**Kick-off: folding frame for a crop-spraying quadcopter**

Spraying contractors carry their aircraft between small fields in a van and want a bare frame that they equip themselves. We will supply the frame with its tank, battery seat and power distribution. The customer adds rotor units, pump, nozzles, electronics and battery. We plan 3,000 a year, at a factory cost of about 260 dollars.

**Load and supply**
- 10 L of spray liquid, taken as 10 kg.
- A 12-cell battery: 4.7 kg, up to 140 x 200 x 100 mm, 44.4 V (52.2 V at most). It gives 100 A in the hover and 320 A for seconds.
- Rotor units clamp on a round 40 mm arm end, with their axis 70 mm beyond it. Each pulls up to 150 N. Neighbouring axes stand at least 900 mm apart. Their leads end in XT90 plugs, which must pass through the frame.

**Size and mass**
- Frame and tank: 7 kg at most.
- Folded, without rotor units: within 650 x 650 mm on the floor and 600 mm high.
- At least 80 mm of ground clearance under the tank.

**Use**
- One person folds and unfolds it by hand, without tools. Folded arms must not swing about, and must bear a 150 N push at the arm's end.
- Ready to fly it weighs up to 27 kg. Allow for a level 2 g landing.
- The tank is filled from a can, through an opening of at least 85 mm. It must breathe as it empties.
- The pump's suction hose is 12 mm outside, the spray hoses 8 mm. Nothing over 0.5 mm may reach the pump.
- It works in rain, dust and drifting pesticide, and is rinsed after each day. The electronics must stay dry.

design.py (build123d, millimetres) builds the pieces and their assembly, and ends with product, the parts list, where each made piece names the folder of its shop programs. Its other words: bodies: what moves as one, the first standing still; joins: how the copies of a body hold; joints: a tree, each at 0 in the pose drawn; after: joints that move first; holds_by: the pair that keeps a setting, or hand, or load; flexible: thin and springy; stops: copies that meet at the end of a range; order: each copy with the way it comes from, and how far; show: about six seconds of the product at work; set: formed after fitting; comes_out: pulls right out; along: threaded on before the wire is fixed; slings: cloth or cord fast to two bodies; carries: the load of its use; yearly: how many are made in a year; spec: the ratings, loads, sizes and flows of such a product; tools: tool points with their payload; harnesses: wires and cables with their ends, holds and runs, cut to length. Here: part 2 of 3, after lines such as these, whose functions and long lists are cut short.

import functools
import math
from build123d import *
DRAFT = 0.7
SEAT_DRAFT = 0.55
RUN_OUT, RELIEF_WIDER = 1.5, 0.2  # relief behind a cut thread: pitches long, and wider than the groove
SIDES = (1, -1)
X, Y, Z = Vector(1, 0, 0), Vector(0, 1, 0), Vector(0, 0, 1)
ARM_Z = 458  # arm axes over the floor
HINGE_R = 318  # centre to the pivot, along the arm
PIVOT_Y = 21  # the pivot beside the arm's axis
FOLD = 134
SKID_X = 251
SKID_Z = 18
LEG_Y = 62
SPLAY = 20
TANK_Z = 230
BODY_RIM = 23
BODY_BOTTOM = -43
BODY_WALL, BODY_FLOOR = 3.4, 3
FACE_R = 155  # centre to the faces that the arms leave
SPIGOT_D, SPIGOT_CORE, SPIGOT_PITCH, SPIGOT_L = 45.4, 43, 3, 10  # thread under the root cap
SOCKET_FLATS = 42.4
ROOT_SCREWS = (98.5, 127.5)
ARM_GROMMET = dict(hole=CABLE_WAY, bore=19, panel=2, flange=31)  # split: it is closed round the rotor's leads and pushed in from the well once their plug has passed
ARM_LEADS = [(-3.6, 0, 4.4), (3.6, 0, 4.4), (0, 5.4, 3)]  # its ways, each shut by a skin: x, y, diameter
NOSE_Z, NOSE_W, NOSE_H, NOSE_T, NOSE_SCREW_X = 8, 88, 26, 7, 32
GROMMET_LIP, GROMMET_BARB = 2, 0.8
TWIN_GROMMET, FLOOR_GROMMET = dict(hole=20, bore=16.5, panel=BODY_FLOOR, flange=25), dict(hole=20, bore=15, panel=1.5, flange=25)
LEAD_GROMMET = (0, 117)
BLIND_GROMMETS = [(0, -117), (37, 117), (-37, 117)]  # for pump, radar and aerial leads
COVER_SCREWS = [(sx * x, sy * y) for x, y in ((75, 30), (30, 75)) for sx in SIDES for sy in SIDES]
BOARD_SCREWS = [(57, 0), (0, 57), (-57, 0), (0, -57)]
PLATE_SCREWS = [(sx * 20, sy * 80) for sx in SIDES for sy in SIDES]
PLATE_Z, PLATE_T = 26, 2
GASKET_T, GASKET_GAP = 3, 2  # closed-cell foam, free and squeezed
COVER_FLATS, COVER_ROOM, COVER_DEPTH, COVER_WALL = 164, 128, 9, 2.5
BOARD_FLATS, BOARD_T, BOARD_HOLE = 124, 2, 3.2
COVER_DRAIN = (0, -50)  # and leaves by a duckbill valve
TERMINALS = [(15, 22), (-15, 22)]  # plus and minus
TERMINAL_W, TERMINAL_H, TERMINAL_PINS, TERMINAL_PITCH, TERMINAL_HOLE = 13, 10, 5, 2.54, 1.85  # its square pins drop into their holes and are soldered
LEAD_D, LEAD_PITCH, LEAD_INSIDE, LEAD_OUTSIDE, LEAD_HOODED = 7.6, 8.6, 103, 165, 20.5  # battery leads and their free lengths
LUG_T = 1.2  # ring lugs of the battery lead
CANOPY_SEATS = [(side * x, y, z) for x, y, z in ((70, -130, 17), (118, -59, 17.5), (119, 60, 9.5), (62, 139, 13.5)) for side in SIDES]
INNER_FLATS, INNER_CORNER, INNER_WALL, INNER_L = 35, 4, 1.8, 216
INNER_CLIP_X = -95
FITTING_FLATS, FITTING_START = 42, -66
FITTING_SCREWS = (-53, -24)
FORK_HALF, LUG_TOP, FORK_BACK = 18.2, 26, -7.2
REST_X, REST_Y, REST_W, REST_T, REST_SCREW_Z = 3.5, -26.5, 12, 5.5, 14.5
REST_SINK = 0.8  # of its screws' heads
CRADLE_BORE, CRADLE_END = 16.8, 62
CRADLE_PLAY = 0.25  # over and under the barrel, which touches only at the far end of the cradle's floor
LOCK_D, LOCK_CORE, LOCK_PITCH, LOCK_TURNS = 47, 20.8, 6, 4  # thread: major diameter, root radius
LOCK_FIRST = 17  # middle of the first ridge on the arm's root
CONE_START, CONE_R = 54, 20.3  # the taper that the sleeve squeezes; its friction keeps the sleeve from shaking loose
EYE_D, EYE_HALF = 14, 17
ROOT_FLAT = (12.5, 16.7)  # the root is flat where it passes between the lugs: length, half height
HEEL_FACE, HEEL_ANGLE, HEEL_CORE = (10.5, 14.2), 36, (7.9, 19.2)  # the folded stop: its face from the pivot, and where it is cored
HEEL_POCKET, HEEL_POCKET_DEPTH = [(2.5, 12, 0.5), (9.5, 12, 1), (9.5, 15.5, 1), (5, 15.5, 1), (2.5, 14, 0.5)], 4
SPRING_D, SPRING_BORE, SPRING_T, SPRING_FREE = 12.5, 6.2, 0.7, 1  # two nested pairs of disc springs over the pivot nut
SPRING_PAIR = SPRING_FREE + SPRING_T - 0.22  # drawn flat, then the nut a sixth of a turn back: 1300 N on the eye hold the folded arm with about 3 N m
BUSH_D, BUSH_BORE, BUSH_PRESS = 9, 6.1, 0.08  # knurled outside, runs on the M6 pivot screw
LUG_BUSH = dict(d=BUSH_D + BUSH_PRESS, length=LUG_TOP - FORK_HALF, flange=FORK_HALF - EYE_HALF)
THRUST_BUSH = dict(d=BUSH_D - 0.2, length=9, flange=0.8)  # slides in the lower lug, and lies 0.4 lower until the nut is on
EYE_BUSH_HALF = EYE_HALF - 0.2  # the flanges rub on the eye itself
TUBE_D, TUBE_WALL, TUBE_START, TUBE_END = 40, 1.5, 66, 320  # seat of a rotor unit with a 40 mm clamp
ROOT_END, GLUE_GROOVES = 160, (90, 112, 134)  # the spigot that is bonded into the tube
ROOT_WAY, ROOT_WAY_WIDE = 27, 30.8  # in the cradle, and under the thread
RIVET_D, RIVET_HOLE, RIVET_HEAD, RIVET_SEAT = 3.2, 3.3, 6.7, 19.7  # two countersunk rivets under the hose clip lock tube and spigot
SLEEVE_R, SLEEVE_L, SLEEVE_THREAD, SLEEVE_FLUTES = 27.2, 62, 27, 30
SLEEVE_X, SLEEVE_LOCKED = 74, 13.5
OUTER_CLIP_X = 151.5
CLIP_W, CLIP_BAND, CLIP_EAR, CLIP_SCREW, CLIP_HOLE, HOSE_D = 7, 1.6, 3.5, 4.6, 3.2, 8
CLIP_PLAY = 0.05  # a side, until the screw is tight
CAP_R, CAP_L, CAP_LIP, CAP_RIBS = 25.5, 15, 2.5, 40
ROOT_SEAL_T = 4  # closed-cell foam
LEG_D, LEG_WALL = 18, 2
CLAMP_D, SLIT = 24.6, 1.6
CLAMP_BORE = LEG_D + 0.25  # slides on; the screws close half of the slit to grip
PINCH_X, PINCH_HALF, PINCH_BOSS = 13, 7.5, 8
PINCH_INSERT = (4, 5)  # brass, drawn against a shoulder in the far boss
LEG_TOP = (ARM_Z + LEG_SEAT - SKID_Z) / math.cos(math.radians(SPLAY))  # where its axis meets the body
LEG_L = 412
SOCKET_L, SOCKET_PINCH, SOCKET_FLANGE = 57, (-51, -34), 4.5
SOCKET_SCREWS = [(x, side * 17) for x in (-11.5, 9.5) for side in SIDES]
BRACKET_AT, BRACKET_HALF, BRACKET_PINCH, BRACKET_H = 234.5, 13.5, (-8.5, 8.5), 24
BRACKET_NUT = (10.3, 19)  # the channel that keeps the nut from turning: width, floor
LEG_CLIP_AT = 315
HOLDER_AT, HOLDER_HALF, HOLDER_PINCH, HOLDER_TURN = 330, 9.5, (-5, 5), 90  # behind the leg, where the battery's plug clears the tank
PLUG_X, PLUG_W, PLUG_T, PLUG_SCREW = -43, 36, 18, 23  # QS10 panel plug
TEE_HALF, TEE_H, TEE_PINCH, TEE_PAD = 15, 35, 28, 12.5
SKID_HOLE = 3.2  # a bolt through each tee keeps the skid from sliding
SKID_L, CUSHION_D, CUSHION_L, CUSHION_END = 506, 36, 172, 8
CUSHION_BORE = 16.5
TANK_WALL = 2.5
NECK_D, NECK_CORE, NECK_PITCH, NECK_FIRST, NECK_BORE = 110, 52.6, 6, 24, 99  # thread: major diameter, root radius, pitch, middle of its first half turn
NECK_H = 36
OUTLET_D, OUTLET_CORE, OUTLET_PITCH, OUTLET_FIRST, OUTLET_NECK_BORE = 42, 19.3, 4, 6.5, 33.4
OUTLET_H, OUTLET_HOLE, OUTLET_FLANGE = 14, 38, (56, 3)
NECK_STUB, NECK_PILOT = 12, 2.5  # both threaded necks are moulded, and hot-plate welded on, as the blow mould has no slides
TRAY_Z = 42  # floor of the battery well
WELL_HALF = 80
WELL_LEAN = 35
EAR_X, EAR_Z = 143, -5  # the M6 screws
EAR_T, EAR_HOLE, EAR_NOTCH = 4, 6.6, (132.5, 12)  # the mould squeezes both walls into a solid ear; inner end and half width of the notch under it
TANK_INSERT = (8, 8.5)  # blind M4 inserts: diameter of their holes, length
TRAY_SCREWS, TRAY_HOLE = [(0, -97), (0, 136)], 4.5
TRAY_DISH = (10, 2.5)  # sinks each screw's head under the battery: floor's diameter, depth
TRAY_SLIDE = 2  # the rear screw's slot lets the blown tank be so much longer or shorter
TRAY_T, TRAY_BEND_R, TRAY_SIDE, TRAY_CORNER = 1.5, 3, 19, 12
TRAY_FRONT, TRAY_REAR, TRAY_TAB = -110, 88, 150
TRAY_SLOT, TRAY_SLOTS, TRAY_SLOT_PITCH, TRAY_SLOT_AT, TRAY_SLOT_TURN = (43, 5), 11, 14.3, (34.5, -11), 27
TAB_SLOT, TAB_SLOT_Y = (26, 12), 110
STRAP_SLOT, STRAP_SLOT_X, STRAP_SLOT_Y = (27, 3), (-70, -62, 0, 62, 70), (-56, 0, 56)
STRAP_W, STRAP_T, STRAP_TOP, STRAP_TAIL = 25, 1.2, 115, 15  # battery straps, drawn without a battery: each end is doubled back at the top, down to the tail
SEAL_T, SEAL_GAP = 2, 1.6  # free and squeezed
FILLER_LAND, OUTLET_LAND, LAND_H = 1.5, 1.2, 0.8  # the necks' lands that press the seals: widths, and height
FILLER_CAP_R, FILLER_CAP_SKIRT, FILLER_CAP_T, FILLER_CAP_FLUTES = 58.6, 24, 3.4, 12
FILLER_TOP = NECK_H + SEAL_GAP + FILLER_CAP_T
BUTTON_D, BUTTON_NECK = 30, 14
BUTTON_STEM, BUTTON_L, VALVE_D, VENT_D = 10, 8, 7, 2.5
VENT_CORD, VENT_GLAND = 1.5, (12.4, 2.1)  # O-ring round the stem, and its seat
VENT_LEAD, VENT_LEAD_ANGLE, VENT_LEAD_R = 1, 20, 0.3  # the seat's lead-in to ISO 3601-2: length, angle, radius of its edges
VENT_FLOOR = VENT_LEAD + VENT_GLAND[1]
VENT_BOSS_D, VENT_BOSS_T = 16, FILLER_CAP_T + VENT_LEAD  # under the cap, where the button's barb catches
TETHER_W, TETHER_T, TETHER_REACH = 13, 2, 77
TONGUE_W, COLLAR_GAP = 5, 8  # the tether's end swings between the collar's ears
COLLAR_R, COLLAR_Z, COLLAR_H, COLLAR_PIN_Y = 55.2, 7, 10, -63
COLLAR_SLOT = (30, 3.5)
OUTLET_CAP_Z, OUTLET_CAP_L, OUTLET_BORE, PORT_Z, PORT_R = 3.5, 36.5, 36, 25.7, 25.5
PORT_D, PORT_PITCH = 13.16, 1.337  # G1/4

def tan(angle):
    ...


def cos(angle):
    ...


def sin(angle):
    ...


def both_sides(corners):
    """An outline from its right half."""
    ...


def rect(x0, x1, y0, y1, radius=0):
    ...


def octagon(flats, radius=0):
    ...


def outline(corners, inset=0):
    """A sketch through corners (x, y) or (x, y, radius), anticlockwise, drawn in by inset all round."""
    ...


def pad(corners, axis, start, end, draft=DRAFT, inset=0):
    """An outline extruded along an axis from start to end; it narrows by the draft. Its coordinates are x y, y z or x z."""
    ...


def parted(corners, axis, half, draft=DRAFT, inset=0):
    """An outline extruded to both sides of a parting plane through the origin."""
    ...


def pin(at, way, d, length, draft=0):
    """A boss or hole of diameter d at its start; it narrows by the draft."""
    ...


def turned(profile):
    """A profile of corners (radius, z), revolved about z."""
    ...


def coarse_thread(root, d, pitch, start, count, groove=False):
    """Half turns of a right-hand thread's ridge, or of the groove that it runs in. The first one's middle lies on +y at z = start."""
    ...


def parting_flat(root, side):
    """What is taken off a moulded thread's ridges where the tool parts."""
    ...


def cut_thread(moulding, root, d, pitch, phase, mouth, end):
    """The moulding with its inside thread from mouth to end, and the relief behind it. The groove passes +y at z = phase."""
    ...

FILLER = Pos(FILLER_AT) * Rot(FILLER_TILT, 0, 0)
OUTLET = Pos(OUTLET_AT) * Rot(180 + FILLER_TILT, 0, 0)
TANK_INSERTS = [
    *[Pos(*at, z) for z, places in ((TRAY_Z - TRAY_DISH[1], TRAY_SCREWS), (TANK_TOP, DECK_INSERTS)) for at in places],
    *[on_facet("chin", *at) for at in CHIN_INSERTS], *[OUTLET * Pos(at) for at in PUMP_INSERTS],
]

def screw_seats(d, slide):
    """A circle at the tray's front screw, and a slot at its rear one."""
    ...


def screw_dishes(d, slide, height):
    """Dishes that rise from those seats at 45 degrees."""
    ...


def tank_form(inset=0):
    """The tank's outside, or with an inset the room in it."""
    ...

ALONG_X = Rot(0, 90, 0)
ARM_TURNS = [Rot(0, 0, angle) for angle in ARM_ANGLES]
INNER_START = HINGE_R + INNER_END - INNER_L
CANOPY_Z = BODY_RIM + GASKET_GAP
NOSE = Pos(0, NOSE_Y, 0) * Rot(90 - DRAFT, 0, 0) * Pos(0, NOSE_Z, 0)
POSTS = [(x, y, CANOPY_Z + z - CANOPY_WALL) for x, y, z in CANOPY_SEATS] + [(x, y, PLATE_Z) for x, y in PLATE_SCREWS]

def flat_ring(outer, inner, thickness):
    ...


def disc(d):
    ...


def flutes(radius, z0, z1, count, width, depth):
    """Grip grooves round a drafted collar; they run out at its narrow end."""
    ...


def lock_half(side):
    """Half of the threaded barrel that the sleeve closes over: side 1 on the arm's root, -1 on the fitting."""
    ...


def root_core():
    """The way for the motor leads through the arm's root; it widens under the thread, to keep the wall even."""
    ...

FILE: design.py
def root_heel():
    """The web from barrel to eye. Its heel lies flat on the fork's sloping floor when the arm is folded"""
    (x0, y0), (x1, y1) = ((reach * cos(HEEL_ANGLE), PIVOT_Y + reach * sin(HEEL_ANGLE)) for reach in HEEL_FACE)
    return parted([(-1, 1), (x1, 1), (x1, y1, 0.4), (x0, y0), (x0 - 1.5, y0 - 2.5), (-1, y0 - 2.5)], Z, ROOT_FLAT[1], SEAT_DRAFT).split(Plane.YZ)


def rivet_holes(x):
    """Drilled through tube and spigot together once the bond has set, and countersunk."""
    r, head = RIVET_HOLE / 2, RIVET_HEAD / 2
    hole = turned([(0, 5), (r, 5), (r, RIVET_SEAT - (head - r) * tan(30)), (head, RIVET_SEAT), (head, TUBE_D), (0, TUBE_D)])
    return [Pos(x, 0) * Rot(turn, 0, 0) * hole for turn in (0, 180)]


def root_moulding():
    spigot = TUBE_D / 2 - TUBE_WALL - 0.1  # bond line; the spigot is abraded and primed for the epoxy
    grooves = [corner for x in reversed(GLUE_GROOVES) for corner in ((x + 3, spigot), (x + 2, spigot - 0.4), (x - 2, spigot - 0.4), (x - 3, spigot))]
    length, half = ROOT_FLAT
    flat = pad([(-1, half), (length - 0.5, half, 0.4), (length + 1, half + 5), (-1, half + 5)], Y, -30, 30, 0)
    core = root_core()
    with BuildPart() as root:
        with BuildSketch():
            add(outline([(0, 0), (ROOT_END, 0), (ROOT_END, spigot - 0.6), (ROOT_END - 1, spigot), *grooves, (TUBE_START, spigot, 1.2), (TUBE_START, TUBE_D / 2),
                         (CRADLE_END + 0.8, TUBE_D / 2), (CRADLE_END + 0.5, CRADLE_BORE, 0.6), (0, CRADLE_BORE - CRADLE_PLAY)]))
        revolve(axis=Axis.X)
        add(lock_half(1))
        add(pin(X * CONE_START, X, TUBE_D, TUBE_START - CONE_START).cut(pad([(-30, -30), (1, -30), (0.6, 0), (1, 30), (-30, 30)], X, 0, ROOT_END, 0)))
        add([flat, flat.mirror(Plane.XY)], mode=Mode.SUBTRACT)
        add(root_heel())
        add([pin(Y * PIVOT_Y, Z * side, EYE_D, EYE_HALF, SEAT_DRAFT) for side in SIDES])
        add([core, *[pin((*HEEL_CORE, side * EYE_HALF), Z * -side, 3.4, EYE_HALF - 2, DRAFT) for side in SIDES]], mode=Mode.SUBTRACT)
        add([pad(HEEL_POCKET, Z, side * EYE_HALF, side * (EYE_HALF - HEEL_POCKET_DEPTH), 2) for side in SIDES], mode=Mode.SUBTRACT)
    return root.part


def make_arm_root():
    moulding = root_moulding()
    with BuildPart() as root:
        add(moulding)
        add(rivet_holes(OUTER_CLIP_X), mode=Mode.SUBTRACT)
        with Locations((0, PIVOT_Y)):
            Hole(BUSH_D / 2)
    return root.part


def flanged_bush(d, length, flange):
    """z = 0 under its flange, which lies inside the fork and rubs on the eye."""
    r, bore, rim = d / 2, BUSH_BORE / 2, EYE_D / 2
    with BuildPart() as bush:
        with BuildSketch(Plane.XZ):
            Polygon((bore, -length), (r - 0.3, -length), (r, 0.6 - length), (r, 0), (rim, 0), (rim, flange), (bore, flange), align=None)
        revolve(axis=Axis.Z)
    return bush.part


def make_lug_bush():
    return flanged_bush(**LUG_BUSH)


def make_thrust_bush():
    return flanged_bush(**THRUST_BUSH)


def make_eye_bush():
    r, bore = (BUSH_D + BUSH_PRESS) / 2, BUSH_BORE / 2
    with BuildPart() as bush:
        with BuildSketch(Plane.XZ):
            Polygon((bore, -EYE_BUSH_HALF), (r - 0.3, -EYE_BUSH_HALF), (r, 0.6 - EYE_BUSH_HALF), (r, EYE_BUSH_HALF), (bore, EYE_BUSH_HALF), align=None)
        revolve(axis=Axis.Z)
    return bush.part


def plain_tube(d, wall, length):
    return flat_ring(disc(d), disc(d - 2 * wall), length)


def make_outer_tube():
    """Stock carbon tube, cut to length; its bore is chamfered for the fillet at the spigot's shoulder."""
    stock = plain_tube(TUBE_D, TUBE_WALL, TUBE_END - TUBE_START)
    with BuildPart() as tube:
        add(stock)
        chamfer(tube.faces().sort_by(Axis.Z)[0].inner_wires()[0].edges(), 0.8)
        add([ALONG_X.inverse() * hole for hole in rivet_holes(OUTER_CLIP_X - TUBE_START)], mode=Mode.SUBTRACT)
    return tube.part


SLEEVE_CUT = dict(root=LOCK_CORE, d=LOCK_D, pitch=LOCK_PITCH, phase=LOCK_FIRST - SLEEVE_X, mouth=0, end=SLEEVE_THREAD)


def sleeve_moulding():
    grip = 41
    seat = CRADLE_END - 0.8 - SLEEVE_LOCKED
    run = (CRADLE_END - 0.8 - CONE_START) / (LOCK_CORE - CONE_R)
    bore = [(CONE_R - 0.14, SLEEVE_L), (CONE_R, seat), (CONE_R + 0.7, seat - 0.7 * run), (LOCK_CORE + 0.55, 1.5), (LOCK_CORE + 2, 0)]
    with BuildPart() as sleeve:
        with BuildSketch(Plane.XZ):
            add(outline([(SLEEVE_R + 0.4, 0), (SLEEVE_R + 0.3, 2.5), (SLEEVE_R, 3), (SLEEVE_R - 0.5, grip, 20), (23.4, SLEEVE_L - 7, 10), (23.2, SLEEVE_L, 1), *bore]))
        revolve(axis=Axis.Z)
        add(flutes(SLEEVE_R, 5, grip + 12, SLEEVE_FLUTES, 2, 0.7), mode=Mode.SUBTRACT)
    return sleeve.part


def make_lock_sleeve():
    """Its thread is cut after moulding"""
    return cut_thread(sleeve_moulding(), **SLEEVE_CUT)


def make_arm_rest():
    """A hook for stowing the buyer's rotor unit of the neighbouring arm; the bare tube ends short of it. y = 0 on the fitting."""
    with BuildPart() as rest:
        with BuildSketch(Plane.YZ):
            add(outline([(0, 20), (-REST_T, 20, 1.5), (-REST_T, -21, 4), (-12, -26, 8), (-31, -24.5, 1), (-31, -27.5, 1), (-11, -31.5, 12), (0, -23.5, 8)]))
        extrude(amount=REST_W / 2, both=True)
        with Locations([Plane.XZ.offset(REST_T).location * Pos(0, side * REST_SCREW_Z) for side in SIDES]):
            CounterBoreHole(1.7, 3.1, REST_SINK, REST_T)
    return rest.part


def hose_clip(seat, band, radius):
    """A band round a tube, drawn shut by a screw; its two ears end in a jaw for the 8 mm hose."""
    jaw = -radius - 12.5
    with BuildPart() as clip:
        with BuildSketch():
            add(band)
            add(outline(rect(-CLIP_EAR - 1.8, CLIP_EAR, jaw, -radius)))
            with Locations((-CLIP_EAR - 2, -radius - CLIP_SCREW)):
                Rectangle(4, 5.7, mode=Mode.SUBTRACT)  # keeps the nut from turning
            with Locations((0, jaw)):
                Circle(HOSE_D / 2 + CLIP_BAND)
                Circle(HOSE_D / 2 - 0.1, mode=Mode.SUBTRACT)
            add([seat, outline(rect(-0.6, 0.6, jaw, 0)), outline(rect(-8, 8, jaw - 8, jaw - 2.4))], mode=Mode.SUBTRACT)
        extrude(amount=CLIP_W / 2, both=True)
        add(pin((-CLIP_EAR, -radius - CLIP_SCREW, 0), X, CLIP_HOLE, 2 * CLIP_EAR), mode=Mode.SUBTRACT)
    return clip.part


def make_inner_clip():
    section = octagon(INNER_FLATS, INNER_CORNER)
    return hose_clip(outline(section, -CLIP_PLAY), outline(section, -CLIP_BAND), INNER_FLATS / 2)


def make_outer_clip():
    return hose_clip(disc(TUBE_D + 2 * CLIP_PLAY), disc(TUBE_D + 2 * CLIP_BAND), TUBE_D / 2)


def make_leg_clip():
    return hose_clip(disc(LEG_D + 2 * CLIP_PLAY), disc(LEG_D + 2 * CLIP_BAND), LEG_D / 2)


LEVEL = Rot(0, SPLAY, 0)  # from a leg's axes back to level ones
PLUG_SEAT = rect(PLUG_X - PLUG_W / 2, PLUG_X + PLUG_W / 2, -PLUG_T / 2, PLUG_T / 2, 3)
SOCKET_FLOOR = LEG_D / 2 + LEG_L - LEG_TOP - (CLAMP_BORE - LEG_D) / 2 / tan(59)
EAR = Vector(EAR_X - SKID_X + BRACKET_AT * sin(SPLAY), 0, TANK_Z + EAR_Z - SKID_Z - BRACKET_AT * cos(SPLAY))  # from a bracket's middle


def pinch_collar(z0, z1, screws):
    """A collar round a leg, with a boss for each pinch screw."""
    bosses = [pin((PINCH_X, 0, z), Y * side, PINCH_BOSS, PINCH_HALF, 1) for z in screws for side in SIDES]
    return [pin(Z * z0, Z, CLAMP_D, z1 - z0), *bosses]


def pinch_hole(at, way):
    """A pinch screw's hole through both bosses; its insert sits at the far end."""
    far = Vector(at) + way * PINCH_HALF
    return pin(far + way * 3, -way, 3.4, 2 * PINCH_HALF + 6).fuse(pin(far + way * 3, -way, PINCH_INSERT[0], PINCH_INSERT[1] + 3))


def pinch_cuts(z0, z1, slit_end, screws, draft=0):
    """The collar's bore with its lead-in, its slit and its screw holes."""
    r = CLAMP_BORE / 2
    bore = turned([(0, z0), (r + 0.6, z0), (r, z0 + 0.6), (r - (z1 - z0) * tan(draft), z1), (0, z1)])
    return [bore, pad(rect(0, 20, -SLIT / 2, SLIT / 2), Z, z0, slit_end, 0), *[pinch_hole((PINCH_X, 0, z), -Y) for z in screws]]


def leg_socket_moulding(draft=0):
    with BuildPart() as socket:
        add(pinch_collar(-SOCKET_L, 8, SOCKET_PINCH))
        add(LEVEL * parted(rect(-17.5, 16, -SOCKET_FLANGE - 0.2, 2), Y, 22))
        add(LEVEL * parted([(-17, -2), (3, -44), (0, -2)], Y, 1.5))
        split(bisect_by=Plane(LEVEL), keep=Keep.BOTTOM)
        add(pinch_cuts(-SOCKET_L, SOCKET_FLOOR, SOCKET_PINCH[1] + 8, SOCKET_PINCH, draft), mode=Mode.SUBTRACT)
        add(pin(Z * SOCKET_FLOOR, Z, LEG_D - 2 * LEG_WALL, 20, -2), mode=Mode.SUBTRACT)
    return socket.part


def make_leg_socket():
    moulding = leg_socket_moulding()
    with BuildPart() as socket:
        add(moulding)
        add(pin(Z * SOCKET_FLOOR, Z, CLAMP_BORE, 2, 59), mode=Mode.SUBTRACT)  # the drill's point
        with Locations([LEVEL * Pos(at) for at in SOCKET_SCREWS]):
            Hole(2.25, SOCKET_FLANGE + 1)
    return socket.part


def bracket_slot():
    """The slot for the tank's screw."""
    slot = LEVEL * pad(rect(EAR.X - 3.4, 0, -3.2, 3.2, 3), Z, EAR.Z + BRACKET_H, EAR.Z, -DRAFT)
    return slot.split(Plane((-CLAMP_D / 2 - 0.6, 0, 0), z_dir=(cos(DRAFT), 0, sin(DRAFT))), Keep.BOTTOM)


def bracket_channel():
    """The nut's seat, open toward the tank."""
    width, floor = BRACKET_NUT
    return LEVEL * pad(rect(EAR.X - 30, EAR.X + 6, -width / 2, width / 2, 2.5), Z, EAR.Z + floor, EAR.Z + BRACKET_H + 1, -DRAFT)


def make_tank_bracket():
    low, high, tip = EAR.Z, EAR.Z + BRACKET_H, EAR.X - 7.5
    with BuildPart() as bracket:
        add(pinch_collar(-BRACKET_HALF, BRACKET_HALF, BRACKET_PINCH))
        add(LEVEL * parted([(tip, low, 1), (-3, low), (-15, high), (tip, high, 1.5)], Y, 7.4, 0))
        add([bracket_slot(), bracket_channel()], mode=Mode.SUBTRACT)
        add(pinch_cuts(-BRACKET_HALF, BRACKET_HALF, BRACKET_HALF, BRACKET_PINCH), mode=Mode.SUBTRACT)
    return bracket.part


def make_plug_holder():
    with BuildPart() as holder:
        with BuildSketch():
            add([outline(PLUG_SEAT, -2.8), outline(rect(PLUG_X, 0, -2, 2))])
            with Locations([(PLUG_X + side * PLUG_SCREW, 0) for side in SIDES]):
                Circle(3.6)
            add(outline(rect(PLUG_X - PLUG_SCREW, PLUG_X + PLUG_SCREW, -3.6, 3.6)))
        extrude(amount=HOLDER_HALF, both=True)
        add(pinch_collar(-HOLDER_HALF, HOLDER_HALF, HOLDER_PINCH))
        add([parted(PLUG_SEAT, Z, HOLDER_HALF, -1, -0.15), *pinch_cuts(-HOLDER_HALF, HOLDER_HALF, HOLDER_HALF, HOLDER_PINCH)], mode=Mode.SUBTRACT)
        with Locations([(PLUG_X + side * PLUG_SCREW, 0) for side in SIDES]):
            Hole(1.15)
    return holder.part


def make_skid_tee():
    with BuildPart() as tee:
        Cylinder(CLAMP_D / 2, 2 * TEE_HALF, rotation=(90, 0, 0))
        add(pin((0, 0, 0), Z, CLAMP_D - 0.6, TEE_H))
        add([pin((0, sy * PINCH_X, TEE_PINCH), X * sx, PINCH_BOSS, PINCH_HALF, 1) for sx in SIDES for sy in SIDES])
        add(pad(rect(-3, 3, -TEE_HALF, TEE_HALF), Z, 0, TEE_H, 0))
        add([pin((0, 0, 0), X * side, PINCH_BOSS, TEE_PAD, 1) for side in SIDES])
        Cylinder(CLAMP_BORE / 2, 2 * TEE_HALF, rotation=(90, 0, 0), mode=Mode.SUBTRACT)
        add(pin(Z * 5, Z, CLAMP_BORE, TEE_H), mode=Mode.SUBTRACT)
        chamfer(tee.edges().filter_by(GeomType.CIRCLE).filter_by(lambda edge: edge.is_closed and abs(edge.radius - CLAMP_BORE / 2) < 0.01), 0.6)
        add(pad(rect(-SLIT / 2, SLIT / 2, -20, 20), Z, 0, TEE_H, 0), mode=Mode.SUBTRACT)
        add([pin(X * -TEE_PAD, X, 3.4, 2 * TEE_PAD), *[pinch_hole((0, side * PINCH_X, TEE_PINCH), -X) for side in SIDES]], mode=Mode.SUBTRACT)
    return tee.part


def make_leg():
    return plain_tube(LEG_D, LEG_WALL, LEG_L)


def make_skid():
    with BuildPart() as skid:
        with BuildSketch(Plane.XZ):
            Circle(LEG_D / 2)
            Circle(LEG_D / 2 - LEG_WALL, mode=Mode.SUBTRACT)
        extrude(amount=SKID_L / 2 - CUSHION_END, both=True)
        add([pin((-LEG_D, side * LEG_Y, 0), X, SKID_HOLE, 2 * LEG_D) for side in SIDES], mode=Mode.SUBTRACT)
    return skid.part


def make_cushion():
    """z = 0 at its closed end. The bore is under the skid's size, so that the foam grips."""
    with BuildPart() as cushion:
        with BuildSketch(Plane.XZ):
            add(outline([(0, 0), (CUSHION_D / 2, 0, 3), (CUSHION_D / 2, CUSHION_L, 3), (CUSHION_BORE / 2, CUSHION_L), (CUSHION_BORE / 2, CUSHION_END), (0, CUSHION_END)]))
        revolve(axis=Axis.Z)
    return cushion.part


EARS = [(sx * EAR_X, sy * LEG_Y, EAR_Z) for sx in SIDES for sy in SIDES]


def make_tank():
    with BuildPart() as tank:
        add(tank_form())
        add(tank_form(TANK_WALL), mode=Mode.SUBTRACT)
        with Locations(OUTLET):
            Hole(OUTLET_HOLE / 2, 5)
        with Locations(EARS):
            Hole(EAR_HOLE / 2, EAR_T + 1)
    return tank.part


TRAY_BEND = 90 - WELL_LEAN
TRAY_FLAT = WELL_HALF - 3  # where the bends begin


def tray_outline(half, corner=0):
    return both_sides([(WELL_HALF - 13, TRAY_FRONT, 3), (WELL_HALF - 6, TRAY_FRONT + 7), (half, TRAY_FRONT + 7, corner), (half, TRAY_REAR, corner), (32, TRAY_REAR, 6), (15, TRAY_TAB, 8)])


def tray_slots():
    with BuildSketch() as slots:
        for side in SIDES:
            with Locations((side * TRAY_SLOT_AT[0], TRAY_SLOT_AT[1])), GridLocations(0, TRAY_SLOT_PITCH, 1, TRAY_SLOTS):
                SlotOverall(*TRAY_SLOT, rotation=side * TRAY_SLOT_TURN)
        with Locations([(x, y) for x in STRAP_SLOT_X for y in STRAP_SLOT_Y]):
            SlotOverall(*STRAP_SLOT, rotation=90)
        with Locations((0, TAB_SLOT_Y)):
            SlotOverall(*TAB_SLOT)
    return slots.sketch


def make_battery_tray():
    with BuildPart() as side:
        with BuildSketch(Plane.XZ.offset(-TRAY_REAR)):
            with BuildLine():
                bend = JernArc((TRAY_FLAT, TRAY_T / 2), (1, 0), TRAY_BEND_R + TRAY_T / 2, TRAY_BEND)
                PolarLine(bend @ 1, TRAY_SIDE, TRAY_BEND)
            trace(line_width=TRAY_T)
        extrude(amount=TRAY_REAR - TRAY_FRONT - 7, dir=-Y)
        fillet(side.faces().sort_by(Axis.Z)[-1].edges().sort_by(SortBy.LENGTH)[:2], TRAY_CORNER)
    slots, (d, depth) = tray_slots(), TRAY_DISH
    dishes, holes = Pos(0, 0, -depth) * screw_dishes(d, TRAY_SLIDE, depth), screw_seats(TRAY_HOLE, TRAY_SLIDE)
    with BuildPart() as tray:
        extrude(outline(tray_outline(TRAY_FLAT)), TRAY_T)
        extrude(slots, TRAY_T, mode=Mode.SUBTRACT)
        add([side.part, side.part.mirror(Plane.YZ)])
        add(dishes)
        add(Pos(0, 0, TRAY_T) * dishes, mode=Mode.SUBTRACT)
        extrude(holes, -depth, mode=Mode.SUBTRACT)
    return tray.part


FILLER_THREAD, OUTLET_THREAD = dict(root=NECK_CORE, d=NECK_D, pitch=NECK_PITCH), dict(root=OUTLET_CORE, d=OUTLET_D, pitch=OUTLET_PITCH)
FILLER_NECK = dict(first=NECK_FIRST, bore=NECK_BORE, pilot=2 * (COLLAR_R - TANK_WALL) - 1, flange=(2 * COLLAR_R, 3), foot=NECK_STUB, top=NECK_H, land=(NECK_BORE, FILLER_LAND))
OUTLET_NECK = dict(first=OUTLET_FIRST, bore=OUTLET_NECK_BORE, pilot=OUTLET_HOLE - 0.4, flange=OUTLET_FLANGE, foot=0, top=OUTLET_H, land=(OUTLET_BORE, OUTLET_LAND))  # its land faces the cap's seat, outside the strainer's rim


def threaded_neck(root, d, pitch, first, bore, pilot, flange, foot, top, land):
    """Its pilot finds the opening and its flange is welded; the flats of its thread clock it in the welder. Its rim is a narrow land, so that a hand's torque squeezes the seal."""
    inner, rim, low, r = land[0] / 2, land[0] / 2 + land[1], foot - NECK_PILOT, flange[0] / 2
    bevel = [(bore / 2, top - LAND_H)] if land[0] > bore else []
    ridges = coarse_thread(root, d, pitch, first, 3)
    with BuildPart() as neck:
        with BuildSketch(Plane.XZ):
            Polygon((bore / 2 + (top - low) * tan(SEAT_DRAFT), low), (pilot / 2, low), (pilot / 2, foot), (r, foot), (r, foot + flange[1] - (r - root) * tan(7)), (root, foot + flange[1]),
                    (root, top - LAND_H), (rim, top), (inner, top), *bevel, align=None)
        revolve(axis=Axis.Z)
        for k, ridge in enumerate(ridges):
            add(ridge.cut(parting_flat(root, SIDES[k % 2])))
    return neck.part


def make_filler_neck():
    return threaded_neck(**FILLER_THREAD, **FILLER_NECK)


def make_outlet_neck():
    return threaded_neck(**OUTLET_THREAD, **OUTLET_NECK)


FILLER_CAP_L = FILLER_CAP_T + FILLER_CAP_SKIRT
FILLER_CAP_LEAD = 2.5  # plain bore over the neck's flange
FILLER_CUT = dict(FILLER_THREAD, phase=NECK_FIRST - FILLER_TOP, mouth=-FILLER_CAP_L, end=-FILLER_CAP_T - RUN_OUT * NECK_PITCH)
OUTLET_CUT = dict(OUTLET_THREAD, phase=OUTLET_FIRST, mouth=OUTLET_CAP_Z, end=OUTLET_H + SEAL_GAP - RUN_OUT * OUTLET_PITCH)  # clocked to the port, which looks aft when the seal is tight


def filler_cap_moulding():
    """z = 0 on its top."""
    r, low, stem = FILLER_CAP_R, -FILLER_CAP_L, BUTTON_STEM / 2 + 0.1
    wide, core, gland, boss = COLLAR_R + 0.8, NECK_CORE + 0.5, VENT_GLAND[0] / 2, VENT_BOSS_D / 2
    vent = [(gland + VENT_LEAD * tan(VENT_LEAD_ANGLE), 0, VENT_LEAD_R), (gland, -VENT_LEAD, VENT_LEAD_R), (gland, -VENT_FLOOR), (stem, -VENT_FLOOR),
            (stem, -VENT_BOSS_T), (boss, -VENT_BOSS_T), (boss + 3 * VENT_LEAD, -FILLER_CAP_T)]
    with BuildPart() as cap:
        with BuildSketch(Plane.XZ):
            add(outline([(wide + 0.4, low), (r + 0.3, low), (r - 0.3, 0, 2), *vent,
                         (core - 0.2, -FILLER_CAP_T), (core, low + FILLER_CAP_LEAD + 4), (wide, low + FILLER_CAP_LEAD)]))
        revolve(axis=Axis.Z)
        with PolarLocations(r + 28.6, FILLER_CAP_FLUTES, 15):
            add(pin(Z * (low + 5), Z, 60, -low, -1.2), mode=Mode.SUBTRACT)
        with BuildSketch() as panels:
            Circle(r - 11)
            Circle(BUTTON_D / 2 + 4, mode=Mode.SUBTRACT)
            with PolarLocations(r / 2, 3, 60):
                Rectangle(r, 9, mode=Mode.SUBTRACT)
            fillet(panels.vertices().filter_by(lambda corner: abs(corner.Y) > 1), 3)
        extrude(amount=-1.2, mode=Mode.SUBTRACT)
    return cap.part


def make_filler_cap():
    """Its thread is cut after moulding"""
    return cut_thread(filler_cap_moulding(), **FILLER_CUT)


def make_vent_button():
    """z = 0 on the cap. It snaps into the cap, and the tether's ring turns under its head. Its step pushes the O-ring through the cap's lead-in."""
    under, stem, bore, step = TETHER_T + 0.3, BUTTON_STEM / 2, VALVE_D / 2, VENT_GLAND[0] / 2 - 0.1
    with BuildPart() as button:
        with BuildSketch(Plane.XZ):
            add(outline([(bore, -BUTTON_L), (stem - 0.5, -BUTTON_L), (stem + 0.45, -VENT_BOSS_T - 0.4), (stem + 0.45, -VENT_BOSS_T), (stem, -VENT_BOSS_T),
                         (stem, -VENT_LEAD), (step, -VENT_LEAD), (step, 0), (BUTTON_NECK / 2, 0), (BUTTON_NECK / 2, under),
                         (BUTTON_D / 2, under + 0.3), (BUTTON_D / 2, under + 3, 1.2), (VENT_D / 2, under + 3.4), (VENT_D / 2, under + 1), (bore - 0.2, under + 1)]))
        revolve(axis=Axis.Z)
    return button.part

def make_tether():
    """z = 0 on the cap."""
    pin_z, far, t = COLLAR_Z - FILLER_TOP, -TETHER_REACH, TETHER_T
    with BuildPart() as tether:
        with BuildSketch(Plane.YZ):
            add(outline([(-10, 0), (-10, t), (far, t, 14), (far, pin_z - t / 2, 7), (COLLAR_PIN_Y, pin_z - t / 2), (COLLAR_PIN_Y, pin_z + t / 2), (far + t, pin_z + t / 2, 7 - t), (far + t, 0, 14 - t)]))
            with Locations((COLLAR_PIN_Y, pin_z)):
                Circle(3.8)
                Circle(1.6, mode=Mode.SUBTRACT)
        extrude(amount=TETHER_W / 2, both=True)
        with BuildSketch():
            Circle(BUTTON_D / 2 - 1.5)
            Circle(BUTTON_NECK / 2 + 0.3, mode=Mode.SUBTRACT)
        extrude(amount=t)
        with Locations([(side * (TONGUE_W + TETHER_W) / 2, COLLAR_PIN_Y, pin_z) for side in SIDES]):
            Box(TETHER_W, 11, 9, mode=Mode.SUBTRACT)
    return tether.part


def make_neck_collar():
    r, half, gap = COLLAR_R, COLLAR_H / 2, COLLAR_GAP / 2
    lean = half * tan(1)
    with BuildPart() as collar:
        add(parted(rect(-PINCH_HALF, PINCH_HALF, COLLAR_PIN_Y - 4, -r - 1, 1), Z, half))
        with BuildSketch(Plane.XZ):
            Polygon((r, 0), (r + lean, -half), (r + 2.5 - lean, -half), (r + 2.5, 0), (r + 2.5 - lean, half), (r + lean, half), align=None)
        revolve(axis=Axis.Z)
        add(parted(rect(-gap, gap, COLLAR_PIN_Y - 6, 0), Z, half, -DRAFT), mode=Mode.SUBTRACT)
        add(pin((-20, COLLAR_PIN_Y, 0), X, 3.4, 40), mode=Mode.SUBTRACT)
        with BuildSketch(Plane.YZ):
            SlotOverall(*COLLAR_SLOT)
        extrude(amount=r + 3, both=True, mode=Mode.SUBTRACT)
    return collar.part


def outlet_room():
    seat, core, cup = OUTLET_H + SEAL_GAP, OUTLET_CORE + 0.4, OUTLET_BORE / 2
    return turned([(0, 0), (core + 1.2, 0), (core + 1.2, OUTLET_CAP_Z), (core, OUTLET_CAP_Z + 0.7), (core - 0.14, seat), (cup + 0.02, seat), (cup - 0.02, seat + 3),
                   (cup - 1.4, seat + 3), (cup - 1.6, OUTLET_CAP_L - 3), (0, OUTLET_CAP_L - 3)])


def outlet_cap_moulding():
    """z runs down from the foot of the outlet neck; the port looks aft."""
    seat, grip, cup = OUTLET_H + SEAL_GAP, OUTLET_D / 2 + 4.5, OUTLET_BORE / 2
    with BuildPart() as cap:
        with BuildSketch(Plane.XY.offset(OUTLET_CAP_Z)):
            RegularPolygon(grip, 12, rotation=90)
        extrude(amount=seat + 2, taper=1)
        add(turned([(0, 0), (grip + 1, 0), (grip + 1, seat), (cup + 2.5, seat + 3), (0, seat + 3)]), mode=Mode.INTERSECT)
        add(turned([(0, OUTLET_CAP_Z + 1), (cup + 3.4, OUTLET_CAP_Z + 1), (cup + 2.6, OUTLET_CAP_L - 0.4, 2), (0, OUTLET_CAP_L)]))
        add(pin(Z * PORT_Z, -Y, PORT_D + 6.6, PORT_R, 1))
        add(outlet_room(), mode=Mode.SUBTRACT)
        add(pin((0, -PORT_R, PORT_Z), Y, PORT_D - 1.8, PORT_R, 1), mode=Mode.SUBTRACT)
    return cap.part


def make_outlet_cap():
    """Both its threads are cut after moulding"""
    threaded = cut_thread(outlet_cap_moulding(), **OUTLET_CUT)
    with BuildPart() as cap:
        add(threaded)
        add(pin(Z * PORT_Z, -Y, PORT_D, PORT_R), mode=Mode.SUBTRACT)
    return cap.part


STRAINER_ROOM = [(0, -32), (7, -32), (14.2, -2), (14.4, 3), (0, 3)]


def make_strainer():
    """z = 0 at the outlet cap's seal face; the seal holds its rim down, and the basket stands up into the tank and carries the mesh."""
    r = OUTLET_BORE / 2 - 0.2
    with BuildPart() as strainer:
        add(turned([(0, -34), (8.4, -34, 1.5), (16, -2), (16.1, 0), (r, 0), (r, 2.5), (r - 0.4, 3), (0, 3)]))
        add(turned(STRAINER_ROOM), mode=Mode.SUBTRACT)
        with PolarLocations(0, 8, 22.5):
            add(pad(rect(6.4, 20, -1.5, 1.5), Z, -5, -34, -DRAFT), mode=Mode.SUBTRACT)
    return strainer.part


def make_filler_seal():
    return flat_ring(disc(NECK_D + 1), disc(NECK_BORE - 5), SEAL_T)  # grips in the relief behind the cap's thread


def make_outlet_seal():
    return flat_ring(disc(OUTLET_D + 1), disc(OUTLET_NECK_BORE - 0.6), SEAL_T)


# Bought parts
HEADS = {"ISO7380": {3: (5.7, 1.65, 2), 4: (7.6, 2.2, 2.5), 6: (10.5, 3.3, 4)}, "ISO4762": {3: (5.5, 3, 2.5), 6: (10, 6, 5)}}  # across, high, key
WASHER_T, NYLON_T = 1.6, 0.5
NUTS = {3: (5.5, 2.4, 4), 6: (10, 5.2, 7)}  # across flats, hexagon's height, height with the nylon ring


def make_screw(standard, d, length):
    across, high, key = HEADS[standard][d]
    with BuildPart() as screw:
        with BuildSketch(Plane.XZ):
            with BuildLine():
                Polyline((0.7 * key, high), (0, high), (0, -length), (0.4 * d, -length), (d / 2, 0.1 * d - length), (d / 2, 0), (across / 2, 0), (across / 2, 0.15 * high))
                if standard == "ISO7380":
                    RadiusArc((0.7 * key, high), (across / 2, 0.15 * high), 0.6 * across)
                else:
                    Polyline((0.7 * key, high), (0.45 * across, high), (across / 2, 0.9 * high), (across / 2, 0.15 * high))
            make_face()
        revolve(axis=Axis.Z)
        with BuildSketch(Plane.XY.offset(high)):
            RegularPolygon(key / 2, 6, major_radius=False)
        extrude(amount=-0.6 * high, mode=Mode.SUBTRACT)
    return screw.part


def make_tapping_screw(length):
    with BuildPart() as screw:
        add(turned([(0, -length), (0.3, -length), (1.45, 2.3 - length), (1.45, 0), (2.75, 0), (2.75, 2.4, 1), (0, 2.4)]))
        with Locations((0, 0, 2.4)), PolarLocations(0, 2, angular_range=180):
            Box(2.8, 0.6, 2.4, mode=Mode.SUBTRACT)
    return screw.part


def make_nut(d):
    flats, hexagon, height = NUTS[d]
    with BuildPart() as nut:
        with BuildSketch():
            RegularPolygon(flats / 2, 6, major_radius=False)
        extrude(amount=hexagon)
        add(pin(Z * hexagon, Z, 0.94 * flats, height - hexagon, 15))
        Hole(d / 2)
    return nut.part


def make_tube_rivet():
    """As set; z = 0 on its countersunk head."""
    r, head = RIVET_HOLE / 2, RIVET_HEAD / 2
    back = ROOT_WAY / 2 + (OUTER_CLIP_X - 3) * tan(SEAT_DRAFT) - RIVET_SEAT - 0.1
    with BuildPart() as rivet:
        add(turned([(0, back - RIVET_D), (r, back - RIVET_D), (r + 0.7, back - 1), (r + 0.6, back - 0.1), (r, back), (r, (r - head) * tan(30)), (head, 0), (1, 0), (1, -0.5), (0, -0.5)]))
    return rivet.part


def make_disc_spring():
    with BuildPart() as spring:
        with BuildSketch(Plane.XZ):
            Polygon((SPRING_D / 2, 0), (SPRING_D / 2, SPRING_T), (SPRING_BORE / 2, SPRING_FREE), (SPRING_BORE / 2, SPRING_FREE - SPRING_T), align=None)
        revolve(axis=Axis.Z)
    return spring.part


def make_insert(d, length):
    with BuildPart() as insert:
        Cylinder((d + 1) / 2, length, align=(Align.CENTER, Align.CENTER, Align.MAX))
        Hole(d / 2)
    return insert.part


def make_tank_insert():
    """Closed at its end, so that no screw reaches the wall."""
    d, length = TANK_INSERT
    with BuildPart() as insert:
        add(turned([(0, -length), (d / 2, -length, 1.5), (d / 2, 0), (2, 0), (2, 1 - length), (0, 1 - length)]))
    return insert.part


def make_grommet(hole, bore, panel, flange, web=0.8):
    """z = 0 under its flange. Its barb snaps through the panel, and a web closes it."""
    r, lip, low = hole / 2, flange / 2, -panel - GROMMET_LIP
    with BuildPart() as grommet:
        add(turned([(bore / 2, low), (r - 0.6, low), (r + GROMMET_BARB, -panel - 0.4), (r + GROMMET_BARB, -panel), (r, -panel), (r, 0), (lip, 0), (lip, GROMMET_LIP, 0.8),
                    (0, GROMMET_LIP), (0, GROMMET_LIP - web), (bore / 2, GROMMET_LIP - web)]))
    return grommet.part


def make_twin_grommet():
    """Its web grips the two battery leads."""
    blank = make_grommet(**TWIN_GROMMET, web=4)
    with BuildPart() as grommet:
        add(blank)
        with GridLocations(LEAD_PITCH, 0, 2, 1):
            Hole(LEAD_D / 2)
    return grommet.part


def make_arm_grommet():
    blank = make_grommet(**ARM_GROMMET, web=4)
    with BuildPart() as grommet:
        add(blank)
        add([pin((x, y, GROMMET_LIP), -Z, d, 3.5) for x, y, d in ARM_LEADS], mode=Mode.SUBTRACT)
        add([Plane((x, y), x_dir=(x, y)) * pad(rect(0, 20, -0.05, 0.05), Z, -5, 5, 0) for x, y, _ in ARM_LEADS], mode=Mode.SUBTRACT)  # knife cuts, which the hole presses shut
    return grommet.part


def make_terminal():
    with BuildPart() as terminal:
        Box(TERMINAL_W, TERMINAL_W, TERMINAL_H, align=(Align.CENTER, Align.CENTER, Align.MIN))
        with Locations((0, 0, TERMINAL_H)):
            Hole(3, TERMINAL_H - 1)
        with BuildSketch(), GridLocations(TERMINAL_PITCH, TERMINAL_PITCH, TERMINAL_PINS, TERMINAL_PINS):
            Rectangle(1.1, 1.1)
        extrude(amount=-3.5)
    return terminal.part


def make_battery_strap():
    """z = 0 under the tray. Both ends stand up through the outer slots, beside the battery."""
    x, t = STRAP_SLOT_X[-1], STRAP_T
    with BuildPart() as strap:
        with BuildSketch(Plane.XZ):
            add(outline(both_sides([(x + t, -t), (x + t, STRAP_TOP), (x - t, STRAP_TOP), (x - t, STRAP_TAIL), (x, STRAP_TAIL), (x, 0)])))
        extrude(amount=STRAP_W / 2, both=True)
    return strap.part


PLUG_BACK, PLUG_FRONT, PLUG_PIN, HOOD_H = 2.5, -24, 8, 24


def make_battery_plug():
    """z = 0 under its flange; the battery's plug comes from -z."""
    with BuildPart() as plug:
        add(pad(rect(-PLUG_W / 2, PLUG_W / 2, -PLUG_T / 2, PLUG_T / 2, 3), Z, PLUG_FRONT, PLUG_BACK, 0))
        with BuildSketch():
            SlotOverall(2 * PLUG_SCREW + 8, 9)
            with GridLocations(2 * PLUG_SCREW, 0, 2, 1):
                Circle(1.6, mode=Mode.SUBTRACT)
        extrude(amount=PLUG_BACK)
        add([pin((side * PLUG_PIN, 0, PLUG_FRONT), Z, 10, 16) for side in SIDES], mode=Mode.SUBTRACT)
    return plug.part


def make_plug_hood():
    """The plug's rubber back shell: a chamber for each soldered joint, and a lip that seals and grips each lead."""
    chamber = turned([(0, 0), (5.5, 0), (5.5, HOOD_H - 8), (LEAD_D / 2, HOOD_H - 5), (LEAD_D / 2, HOOD_H), (0, HOOD_H)])
    with BuildPart() as hood:
        add(pad(rect(-PLUG_W / 2, PLUG_W / 2, -PLUG_T / 2, PLUG_T / 2, 4), Z, 0, HOOD_H, 5))
        fillet(hood.faces().sort_by(Axis.Z)[-1].edges(), 1.5)
        with GridLocations(2 * PLUG_PIN, 0, 2, 1):
            add(chamber, mode=Mode.SUBTRACT)
    return hood.part


def make_vent_valve():
    """A cross slit in its membrane opens either way: inward as the tank empties, outward as it warms."""
    r = VALVE_D / 2
    with BuildPart() as valve:
        add(turned([(0, -1), (r + 1, -1), (r + 1, 0), (r + 0.3, 0), (r + 0.3, 5), (r - 1, 5), (r - 1, -0.5), (0, -0.5)]))
        with PolarLocations(0, 2, angular_range=180):
            Box(4, 0.06, 4, mode=Mode.SUBTRACT)
    return valve.part


def make_drain_valve():
    r = VALVE_D / 2
    with BuildPart() as valve:
        add(turned([(0, -7), (0.6, -7), (r, -1), (r + 1, -1), (r + 1, 0), (r + 0.3, 0), (r + 0.3, COVER_WALL), (r - 1, COVER_WALL), (r - 1, -1), (0, -6)]))
    return valve.part


def make_strainer_mesh():
    """A cone of woven wire; the strainer's ribs are moulded onto it."""
    wire, ((tip, top), (mouth, foot)) = 0.3, STRAINER_ROOM[1:3]
    with BuildPart() as mesh:
        add(turned([(0, top), (tip, top), (mouth, foot), (mouth - wire, foot), (tip - wire, top + wire), (0, top + wire)]))
    return mesh.part


def make_hose_fitting():
    """G1/4, for a 12 mm hose."""
    with BuildPart() as fitting:
        with BuildSketch():
            RegularPolygon(10, 6, major_radius=False)
        extrude(amount=5.5)
        add([pin((0, 0, 0), Z, 19.8, 23), pin((0, 0, 0), -Z, PORT_D, 7), pin(Z * 23, Z, 14, 1), pin(Z * 24, Z, 16, 2)])
        Hole(4.25)
        add(pin(Z * 3, Z, 12.2, 23), mode=Mode.SUBTRACT)
    return fitting.part


def facing(at, out, across=None):
    """A place whose z looks along out: the seat of a screw, nut or insert."""
    return Plane(origin=at, x_dir=across, z_dir=out).location


def pinch_places(frames, heights, side):
    return [frame * facing((PINCH_X, side * PINCH_HALF, z), Y * side, Z) for frame in frames for z in heights]


BODY = Pos(0, 0, ARM_Z)
UNDER = BODY * Pos(0, 0, BODY_BOTTOM)
TANK = Pos(0, 0, TANK_Z)
ARMS = [BODY * turn for turn in ARM_TURNS]
HINGES = [arm * Pos(HINGE_R, 0) for arm in ARMS]
FOLDED = [hinge * Pos(0, PIVOT_Y) * Rot(0, 0, FOLD) * Pos(0, -PIVOT_Y) for hinge in HINGES]
SKIDS = [Rot(0, 0, turn) * Pos(SKID_X, 0, SKID_Z) * Rot(0, -SPLAY, 0) for turn in (0, 180)]
LEGS = [skid * Pos(0, -side * LEG_Y) for skid in SKIDS for side in SIDES]  # front right, rear right, rear left, front left
SOCKETS = [leg * Pos(0, 0, LEG_TOP) for leg in LEGS]
BRACKETS = [leg * Pos(0, 0, BRACKET_AT) for leg in LEGS]
HOLDER = LEGS[2] * Pos(0, 0, HOLDER_AT) * Rot(0, 0, HOLDER_TURN)
PLUG = HOLDER * Pos(PLUG_X, 0, HOLDER_HALF)
LID = TANK * FILLER * Pos(0, 0, FILLER_TOP)
COLLAR = TANK * FILLER * Pos(0, 0, COLLAR_Z)
DRAIN = TANK * OUTLET
THRUST_Z = -EYE_HALF - THRUST_BUSH["flange"]
SPRINGS_Z = THRUST_Z - THRUST_BUSH["length"] - SPRING_PAIR
CLIPS = {
    "Outer clip": ([arm * facing(X * OUTER_CLIP_X, X, Y) for arm in FOLDED], TUBE_D),
    "Inner clip": ([hinge * facing(X * INNER_CLIP_X, X, Y) for hinge in HINGES], INNER_FLATS),
    "Leg clip": ([LEGS[k] * Pos(0, 0, LEG_CLIP_AT) * Rot(turn, 0, 0) for k, turn in ((0, 180), (3, 0))], LEG_D),
}
PLACES = {
    "Body": [BODY],
    "Canopy": [BODY * Pos(0, 0, CANOPY_Z)],
    "Canopy gasket": [BODY * Pos(0, 0, BODY_RIM + (GASKET_GAP - GASKET_T) / 2)],
    "Nose plate": [BODY * NOSE],
    "Board cover": [UNDER],
    "Cover gasket": [UNDER * Pos(0, 0, -GASKET_T)],
    "Distribution board": [UNDER * Pos(0, 0, -BOARD_T)],
    "Controller plate": [BODY * Pos(0, 0, PLATE_Z)],
    "Inner tube": [arm * Pos(INNER_START, 0) for arm in ARMS],
    "Root seal": [arm * Pos(FACE_R + (SPIGOT_L + CAP_L - CAP_LIP - ROOT_SEAL_T) / 2, 0) * ALONG_X for arm in ARMS],
    "Root cap": [arm * Pos(FACE_R, 0) * ALONG_X for arm in ARMS],
    "Hinge fitting": HINGES,
    "Arm rest": [hinge * Pos(REST_X, REST_Y) for hinge in HINGES],
    "Lug bush": [hinge * facing((0, PIVOT_Y, FORK_HALF), -Z) for hinge in HINGES],
    "Thrust bush": [hinge * Pos(0, PIVOT_Y, THRUST_Z) for hinge in HINGES],
    "Arm root": FOLDED,
    "Eye bush": [arm * Pos(0, PIVOT_Y) for arm in FOLDED],
    "Outer tube": [arm * Pos(TUBE_START, 0) * ALONG_X for arm in FOLDED],
    "Tube rivet": [arm * facing((OUTER_CLIP_X, 0, side * RIVET_SEAT), Z * side) for arm in FOLDED for side in SIDES],
    "Lock sleeve": [arm * Pos(SLEEVE_X, 0) * ALONG_X for arm in FOLDED],
    **{name: places for name, (places, _) in CLIPS.items()},
    "Leg socket": SOCKETS,
    "Leg": [leg * Pos(0, 0, LEG_D / 2) for leg in LEGS],
    "Tank bracket": BRACKETS,
    "Plug holder": [HOLDER],
    "Skid tee": LEGS,
    "Skid": SKIDS,
    "Cushion": [skid * facing(Y * -side * SKID_L / 2, Y * side) for skid in SKIDS for side in SIDES],
    "Tank": [TANK],
    "Battery tray": [TANK * Pos(0, 0, TRAY_Z)],
    "Battery strap": [TANK * Pos(0, y, TRAY_Z) for y in STRAP_SLOT_Y if y],
    "Filler neck": [TANK * FILLER],
    "Outlet neck": [DRAIN],
    "Filler cap": [LID],
    "Vent seal": [LID * Pos(0, 0, VENT_GLAND[1] / 2 - VENT_FLOOR)],
    "Filler seal": [LID * Pos(0, 0, -FILLER_CAP_T - SEAL_T)],
    "Vent button": [LID],
    "Vent valve": [LID * Pos(0, 0, -BUTTON_L)],
    "Tether": [LID],
    "Neck collar": [COLLAR],
    "Outlet cap": [DRAIN],
    "Outlet seal": [DRAIN * Pos(0, 0, OUTLET_H + SEAL_GAP - SEAL_T)],
    **{name: [DRAIN * Pos(0, 0, OUTLET_H + SEAL_GAP)] for name in ("Strainer", "Strainer mesh")},
    "Hose fitting": [DRAIN * facing((0, -PORT_R, PORT_Z), -Y, X)],
    "Battery plug": [PLUG],
    "Plug hood": [PLUG * Pos(0, 0, PLUG_BACK)],
    "Terminal": [UNDER * Pos(at) for at in TERMINALS],
    "Twin grommet": [UNDER * Pos(*LEAD_GROMMET, BODY_FLOOR)],
    "Blind grommet": [UNDER * facing((*at, BODY_FLOOR - FLOOR_GROMMET["panel"]), -Z) for at in BLIND_GROMMETS],
    "Arm grommet": [arm * facing(X * (INNER_START - GROMMET_LIP - ARM_GROMMET["panel"]), -X, -Y) for arm in ARMS],
    "Drain valve": [UNDER * Pos(*COVER_DRAIN, -COVER_DEPTH - COVER_WALL)],
    "Post insert": [BODY * Pos(at) for at in POSTS],
    "Canopy washer": [BODY * Pos(x, y, CANOPY_Z + z) for x, y, z in CANOPY_SEATS],
    "Canopy screw": [BODY * Pos(x, y, CANOPY_Z + z + NYLON_T) for x, y, z in CANOPY_SEATS],
    "Plate screw": [BODY * Pos(*at, PLATE_Z + PLATE_T) for at in PLATE_SCREWS],
    "Cover insert": [UNDER * facing(at, -Z) for at in COVER_SCREWS],
    "Cover screw": [UNDER * facing((*at, -GASKET_GAP - COVER_WALL), -Z) for at in COVER_SCREWS],
    "Nose insert": [BODY * NOSE * Pos(side * NOSE_SCREW_X, 0) for side in SIDES],
    "Nose screw": [BODY * NOSE * Pos(side * NOSE_SCREW_X, 0, 2.5) for side in SIDES],
    "Board screw": [UNDER * facing((*at, -BOARD_T), -Z) for at in BOARD_SCREWS],
    "Terminal washer": [UNDER * Pos(*at, TERMINAL_H + LUG_T) for at in TERMINALS],
    "Terminal screw": [UNDER * Pos(*at, TERMINAL_H + LUG_T + WASHER_T) for at in TERMINALS],
    "Root screw": [arm * facing(X * r + out * SOCKET_FLATS / 2, out) for arm in ARMS for r in ROOT_SCREWS for out in (Z, -Z)],
    "Fitting screw": [hinge * facing(X * x + out * FITTING_FLATS / 2, out) for hinge in HINGES for x in FITTING_SCREWS for out in (Z, -Z, Y, -Y)],
    "Rest insert": [hinge * facing((REST_X, REST_Y, side * REST_SCREW_Z), -Y) for hinge in HINGES for side in SIDES],
    "Rest screw": [hinge * facing((REST_X, REST_Y - REST_T + REST_SINK, side * REST_SCREW_Z), -Y) for hinge in HINGES for side in SIDES],
    "Pivot spring": [hinge * facing((0, PIVOT_Y, SPRINGS_Z + nested * SPRING_T), Z * side, X) for hinge in HINGES for nested, side in ((1, 1), (0, 1), (0, -1), (-1, -1))],
    "Pivot screw": [hinge * Pos(0, PIVOT_Y, LUG_TOP) for hinge in HINGES],
    "Pivot nut": [hinge * facing((0, PIVOT_Y, SPRINGS_Z - SPRING_PAIR), -Z) for hinge in HINGES],
    "Socket insert": [socket * LEVEL * facing(at, -Z) for socket in SOCKETS for at in SOCKET_SCREWS],
    "Socket screw": [socket * LEVEL * facing((*at, -SOCKET_FLANGE), -Z) for socket in SOCKETS for at in SOCKET_SCREWS],
    "Plug screw": [PLUG * Pos(side * PLUG_SCREW, 0, PLUG_BACK) for side in SIDES],
    "Tank insert": [TANK * place for place in TANK_INSERTS],
    "Tray screw": [TANK * Pos(*at, TRAY_Z + TRAY_T - TRAY_DISH[1]) for at in TRAY_SCREWS],
    "Tank nut": [bracket * LEVEL * Pos(EAR + Z * BRACKET_NUT[1]) for bracket in BRACKETS],
    "Tank washer": [bracket * LEVEL * facing(EAR - Z * EAR_T, -Z) for bracket in BRACKETS],
    "Tank screw": [bracket * LEVEL * facing(EAR - Z * (EAR_T + WASHER_T), -Z) for bracket in BRACKETS],
}
for kind, hand in (("screw", 1), ("nut", -1)):
    PLACES[f"Clip {kind}"] = [place * facing((hand * CLIP_EAR, -d / 2 - CLIP_SCREW, 0), X * hand, Z) for places, d in CLIPS.values() for place in places]
    PLACES[f"Collar {kind}"] = [COLLAR * facing((hand * PINCH_HALF, COLLAR_PIN_Y, 0), X * hand, Z)]
    PLACES[f"Skid {kind}"] = [leg * facing(X * hand * TEE_PAD, X * hand) for leg in LEGS]
for kind, hand in (("screw", 1), ("insert", -1)):
    PLACES[f"Pinch {kind}"] = [
        *pinch_places(SOCKETS, SOCKET_PINCH, hand),
        *pinch_places(BRACKETS, BRACKET_PINCH, hand),
        *[leg * facing((hand * PINCH_HALF, side * PINCH_X, TEE_PINCH), X * hand, Z) for leg in LEGS for side in SIDES],
        *pinch_places([HOLDER], HOLDER_PINCH, hand),
    ]


def placed(piece, shape):
    return [place * shape for place in PLACES[piece]]


def point(place, at=(0, 0, 0)):
    return [round(v, 3) for v in (place * Pos(at)).position]


def direction(place, way=Z):
    return [round(v, 6) + 0.0 for v in (place * Pos(way)).position - place.position]


def copies(piece, numbers=None):
    return [f"{piece}-{n}" for n in numbers or range(1, len(PLACES[piece]) + 1)]


def share(piece, n):
    """The numbers of a piece's copies on arm or leg n."""
    each = len(PLACES[piece]) // 4
    return range((n - 1) * each + 1, n * each + 1)


def put(piece, numbers=None, way=Z, travel=15):
    """Steps of assembly: each copy comes along its own axis way."""
    steps = {}
    for n in numbers or range(1, len(PLACES[piece]) + 1):
        steps.setdefault(tuple(direction(PLACES[piece][n - 1], way)), []).append(f"{piece}-{n}")
    return [{"put": names, "from": list(toward), "travel": travel} for toward, names in steps.items()]


def built_aside(name, first, steps, toward, travel):
    return [{"group": name, "steps": [{"put": [first]}, *steps]}, {"put": [f"@{name}"], "from": toward, "travel": travel}]


def arm_steps(n):
    out, beside = (Vector(direction(ARMS[n - 1], way)) for way in (X, Y))
    screw_on = {"put": [f"Root cap-{n}"], "path": [list(out * SPIGOT_L), list(out * 150)], "lead": SPIGOT_PITCH, "at": point(ARMS[n - 1])}
    bushes = [{"put": [f"{piece}-{n}"], "path": [[0, 0, z], list(beside * 30)]} for piece, z in (("Lug bush", -11), ("Thrust bush", 11))]
    fitting = [*bushes, *put("Rest insert", share("Rest insert", n)), *put("Arm rest", [n], -Y, 30), *put("Rest screw", share("Rest screw", n))]
    outer = [
        *put("Eye bush", [n], Z, 50), *put("Outer tube", [n], Z, 100), *put("Tube rivet", share("Tube rivet", n)), *put("Lock sleeve", [n], Z, 255),
        *put("Outer clip", [n], Z, 180), *put("Clip screw", [n]), *put("Clip nut", [n]),
    ]
    springs = [{"put": [spring], "from": [0, 0, -1], "travel": 16} for spring in copies("Pivot spring", share("Pivot spring", n))]
    return [
        *put("Inner tube", [n], X, 85), *put("Root screw", share("Root screw", n), Z, 35), *put("Root seal", [n], Z, 150), screw_on,
        *put("Inner clip", [n], Z, 95), *put("Clip screw", [4 + n]), *put("Clip nut", [4 + n]),
        *built_aside(f"fitting {n}", f"Hinge fitting-{n}", fitting, list(out), 65), *put("Fitting screw", share("Fitting screw", n)),
        *built_aside(f"outer arm {n}", f"Arm root-{n}", outer, direction(FOLDED[n - 1], -Y), 40),
        *put("Pivot screw", [n], Z, 70), *springs, *put("Pivot nut", [n]),
    ]


def pinch(kind, collar, travel=20):
    """The two inserts or screws of a collar: 1 to 4 are the sockets, 5 to 8 the brackets, 9 to 12 the tees, 13 the plug's holder."""
    return put(f"Pinch {kind}", [2 * collar - 1, 2 * collar], Z, travel)


def leg_steps(n):
    """Each collar is clamped at its height against a gauge as it goes on, and the finished leg in its socket."""
    up, down = (direction(LEGS[n - 1], way) for way in (Z, -Z))
    collars = [*built_aside(f"bracket {n}", f"Tank bracket-{n}", pinch("insert", 4 + n), up, 210), *pinch("screw", 4 + n)]
    for clip in {1: [1], 4: [2]}.get(n, []):
        collars += [{"put": [f"Leg clip-{clip}"], "from": up, "travel": 120}, *put("Clip screw", [8 + clip]), *put("Clip nut", [8 + clip])]
    if n == 3:
        plug = [*pinch("insert", 13), *put("Battery plug", travel=30), *put("Plug screw"), *put("Plug hood")]
        collars += [*built_aside("plug", "Plug holder-1", plug, up, 130), *pinch("screw", 13)]
    return [
        *built_aside(f"socket {n}", f"Leg socket-{n}", pinch("insert", n), [0, 0, -1], 20), *put("Socket screw", share("Socket screw", n), travel=60),
        *built_aside(f"leg {n}", f"Leg-{n}", collars, down, 50), *pinch("screw", n),
    ]


def skid_steps(n):
    """The tees are bolted to the skid, and go onto both legs together."""
    legs, steps = (2 * n - 1, 2 * n), []
    for leg, side in zip(legs, SIDES):
        steps += [*built_aside(f"tee {leg}", f"Skid tee-{leg}", pinch("insert", 8 + leg), direction(SKIDS[n - 1], Y * -side), 210), *put("Skid screw", [leg], Z, 35), *put("Skid nut", [leg])]
    return [*built_aside(f"skid {n}", f"Skid-{n}", steps + put("Cushion", legs, -Z, 175), direction(SKIDS[n - 1], -Z), 35), *[step for leg in legs for step in pinch("screw", 8 + leg)]]


def screwed_on(name, first, steps, place, pitch, turns):
    out = Vector(direction(place))
    return [{"group": name, "steps": [{"put": [first]}, *steps]}, {"put": [f"@{name}"], "path": [list(out * pitch * (turns + 1)), list(out * 30)], "lead": pitch, "at": point(place)}]
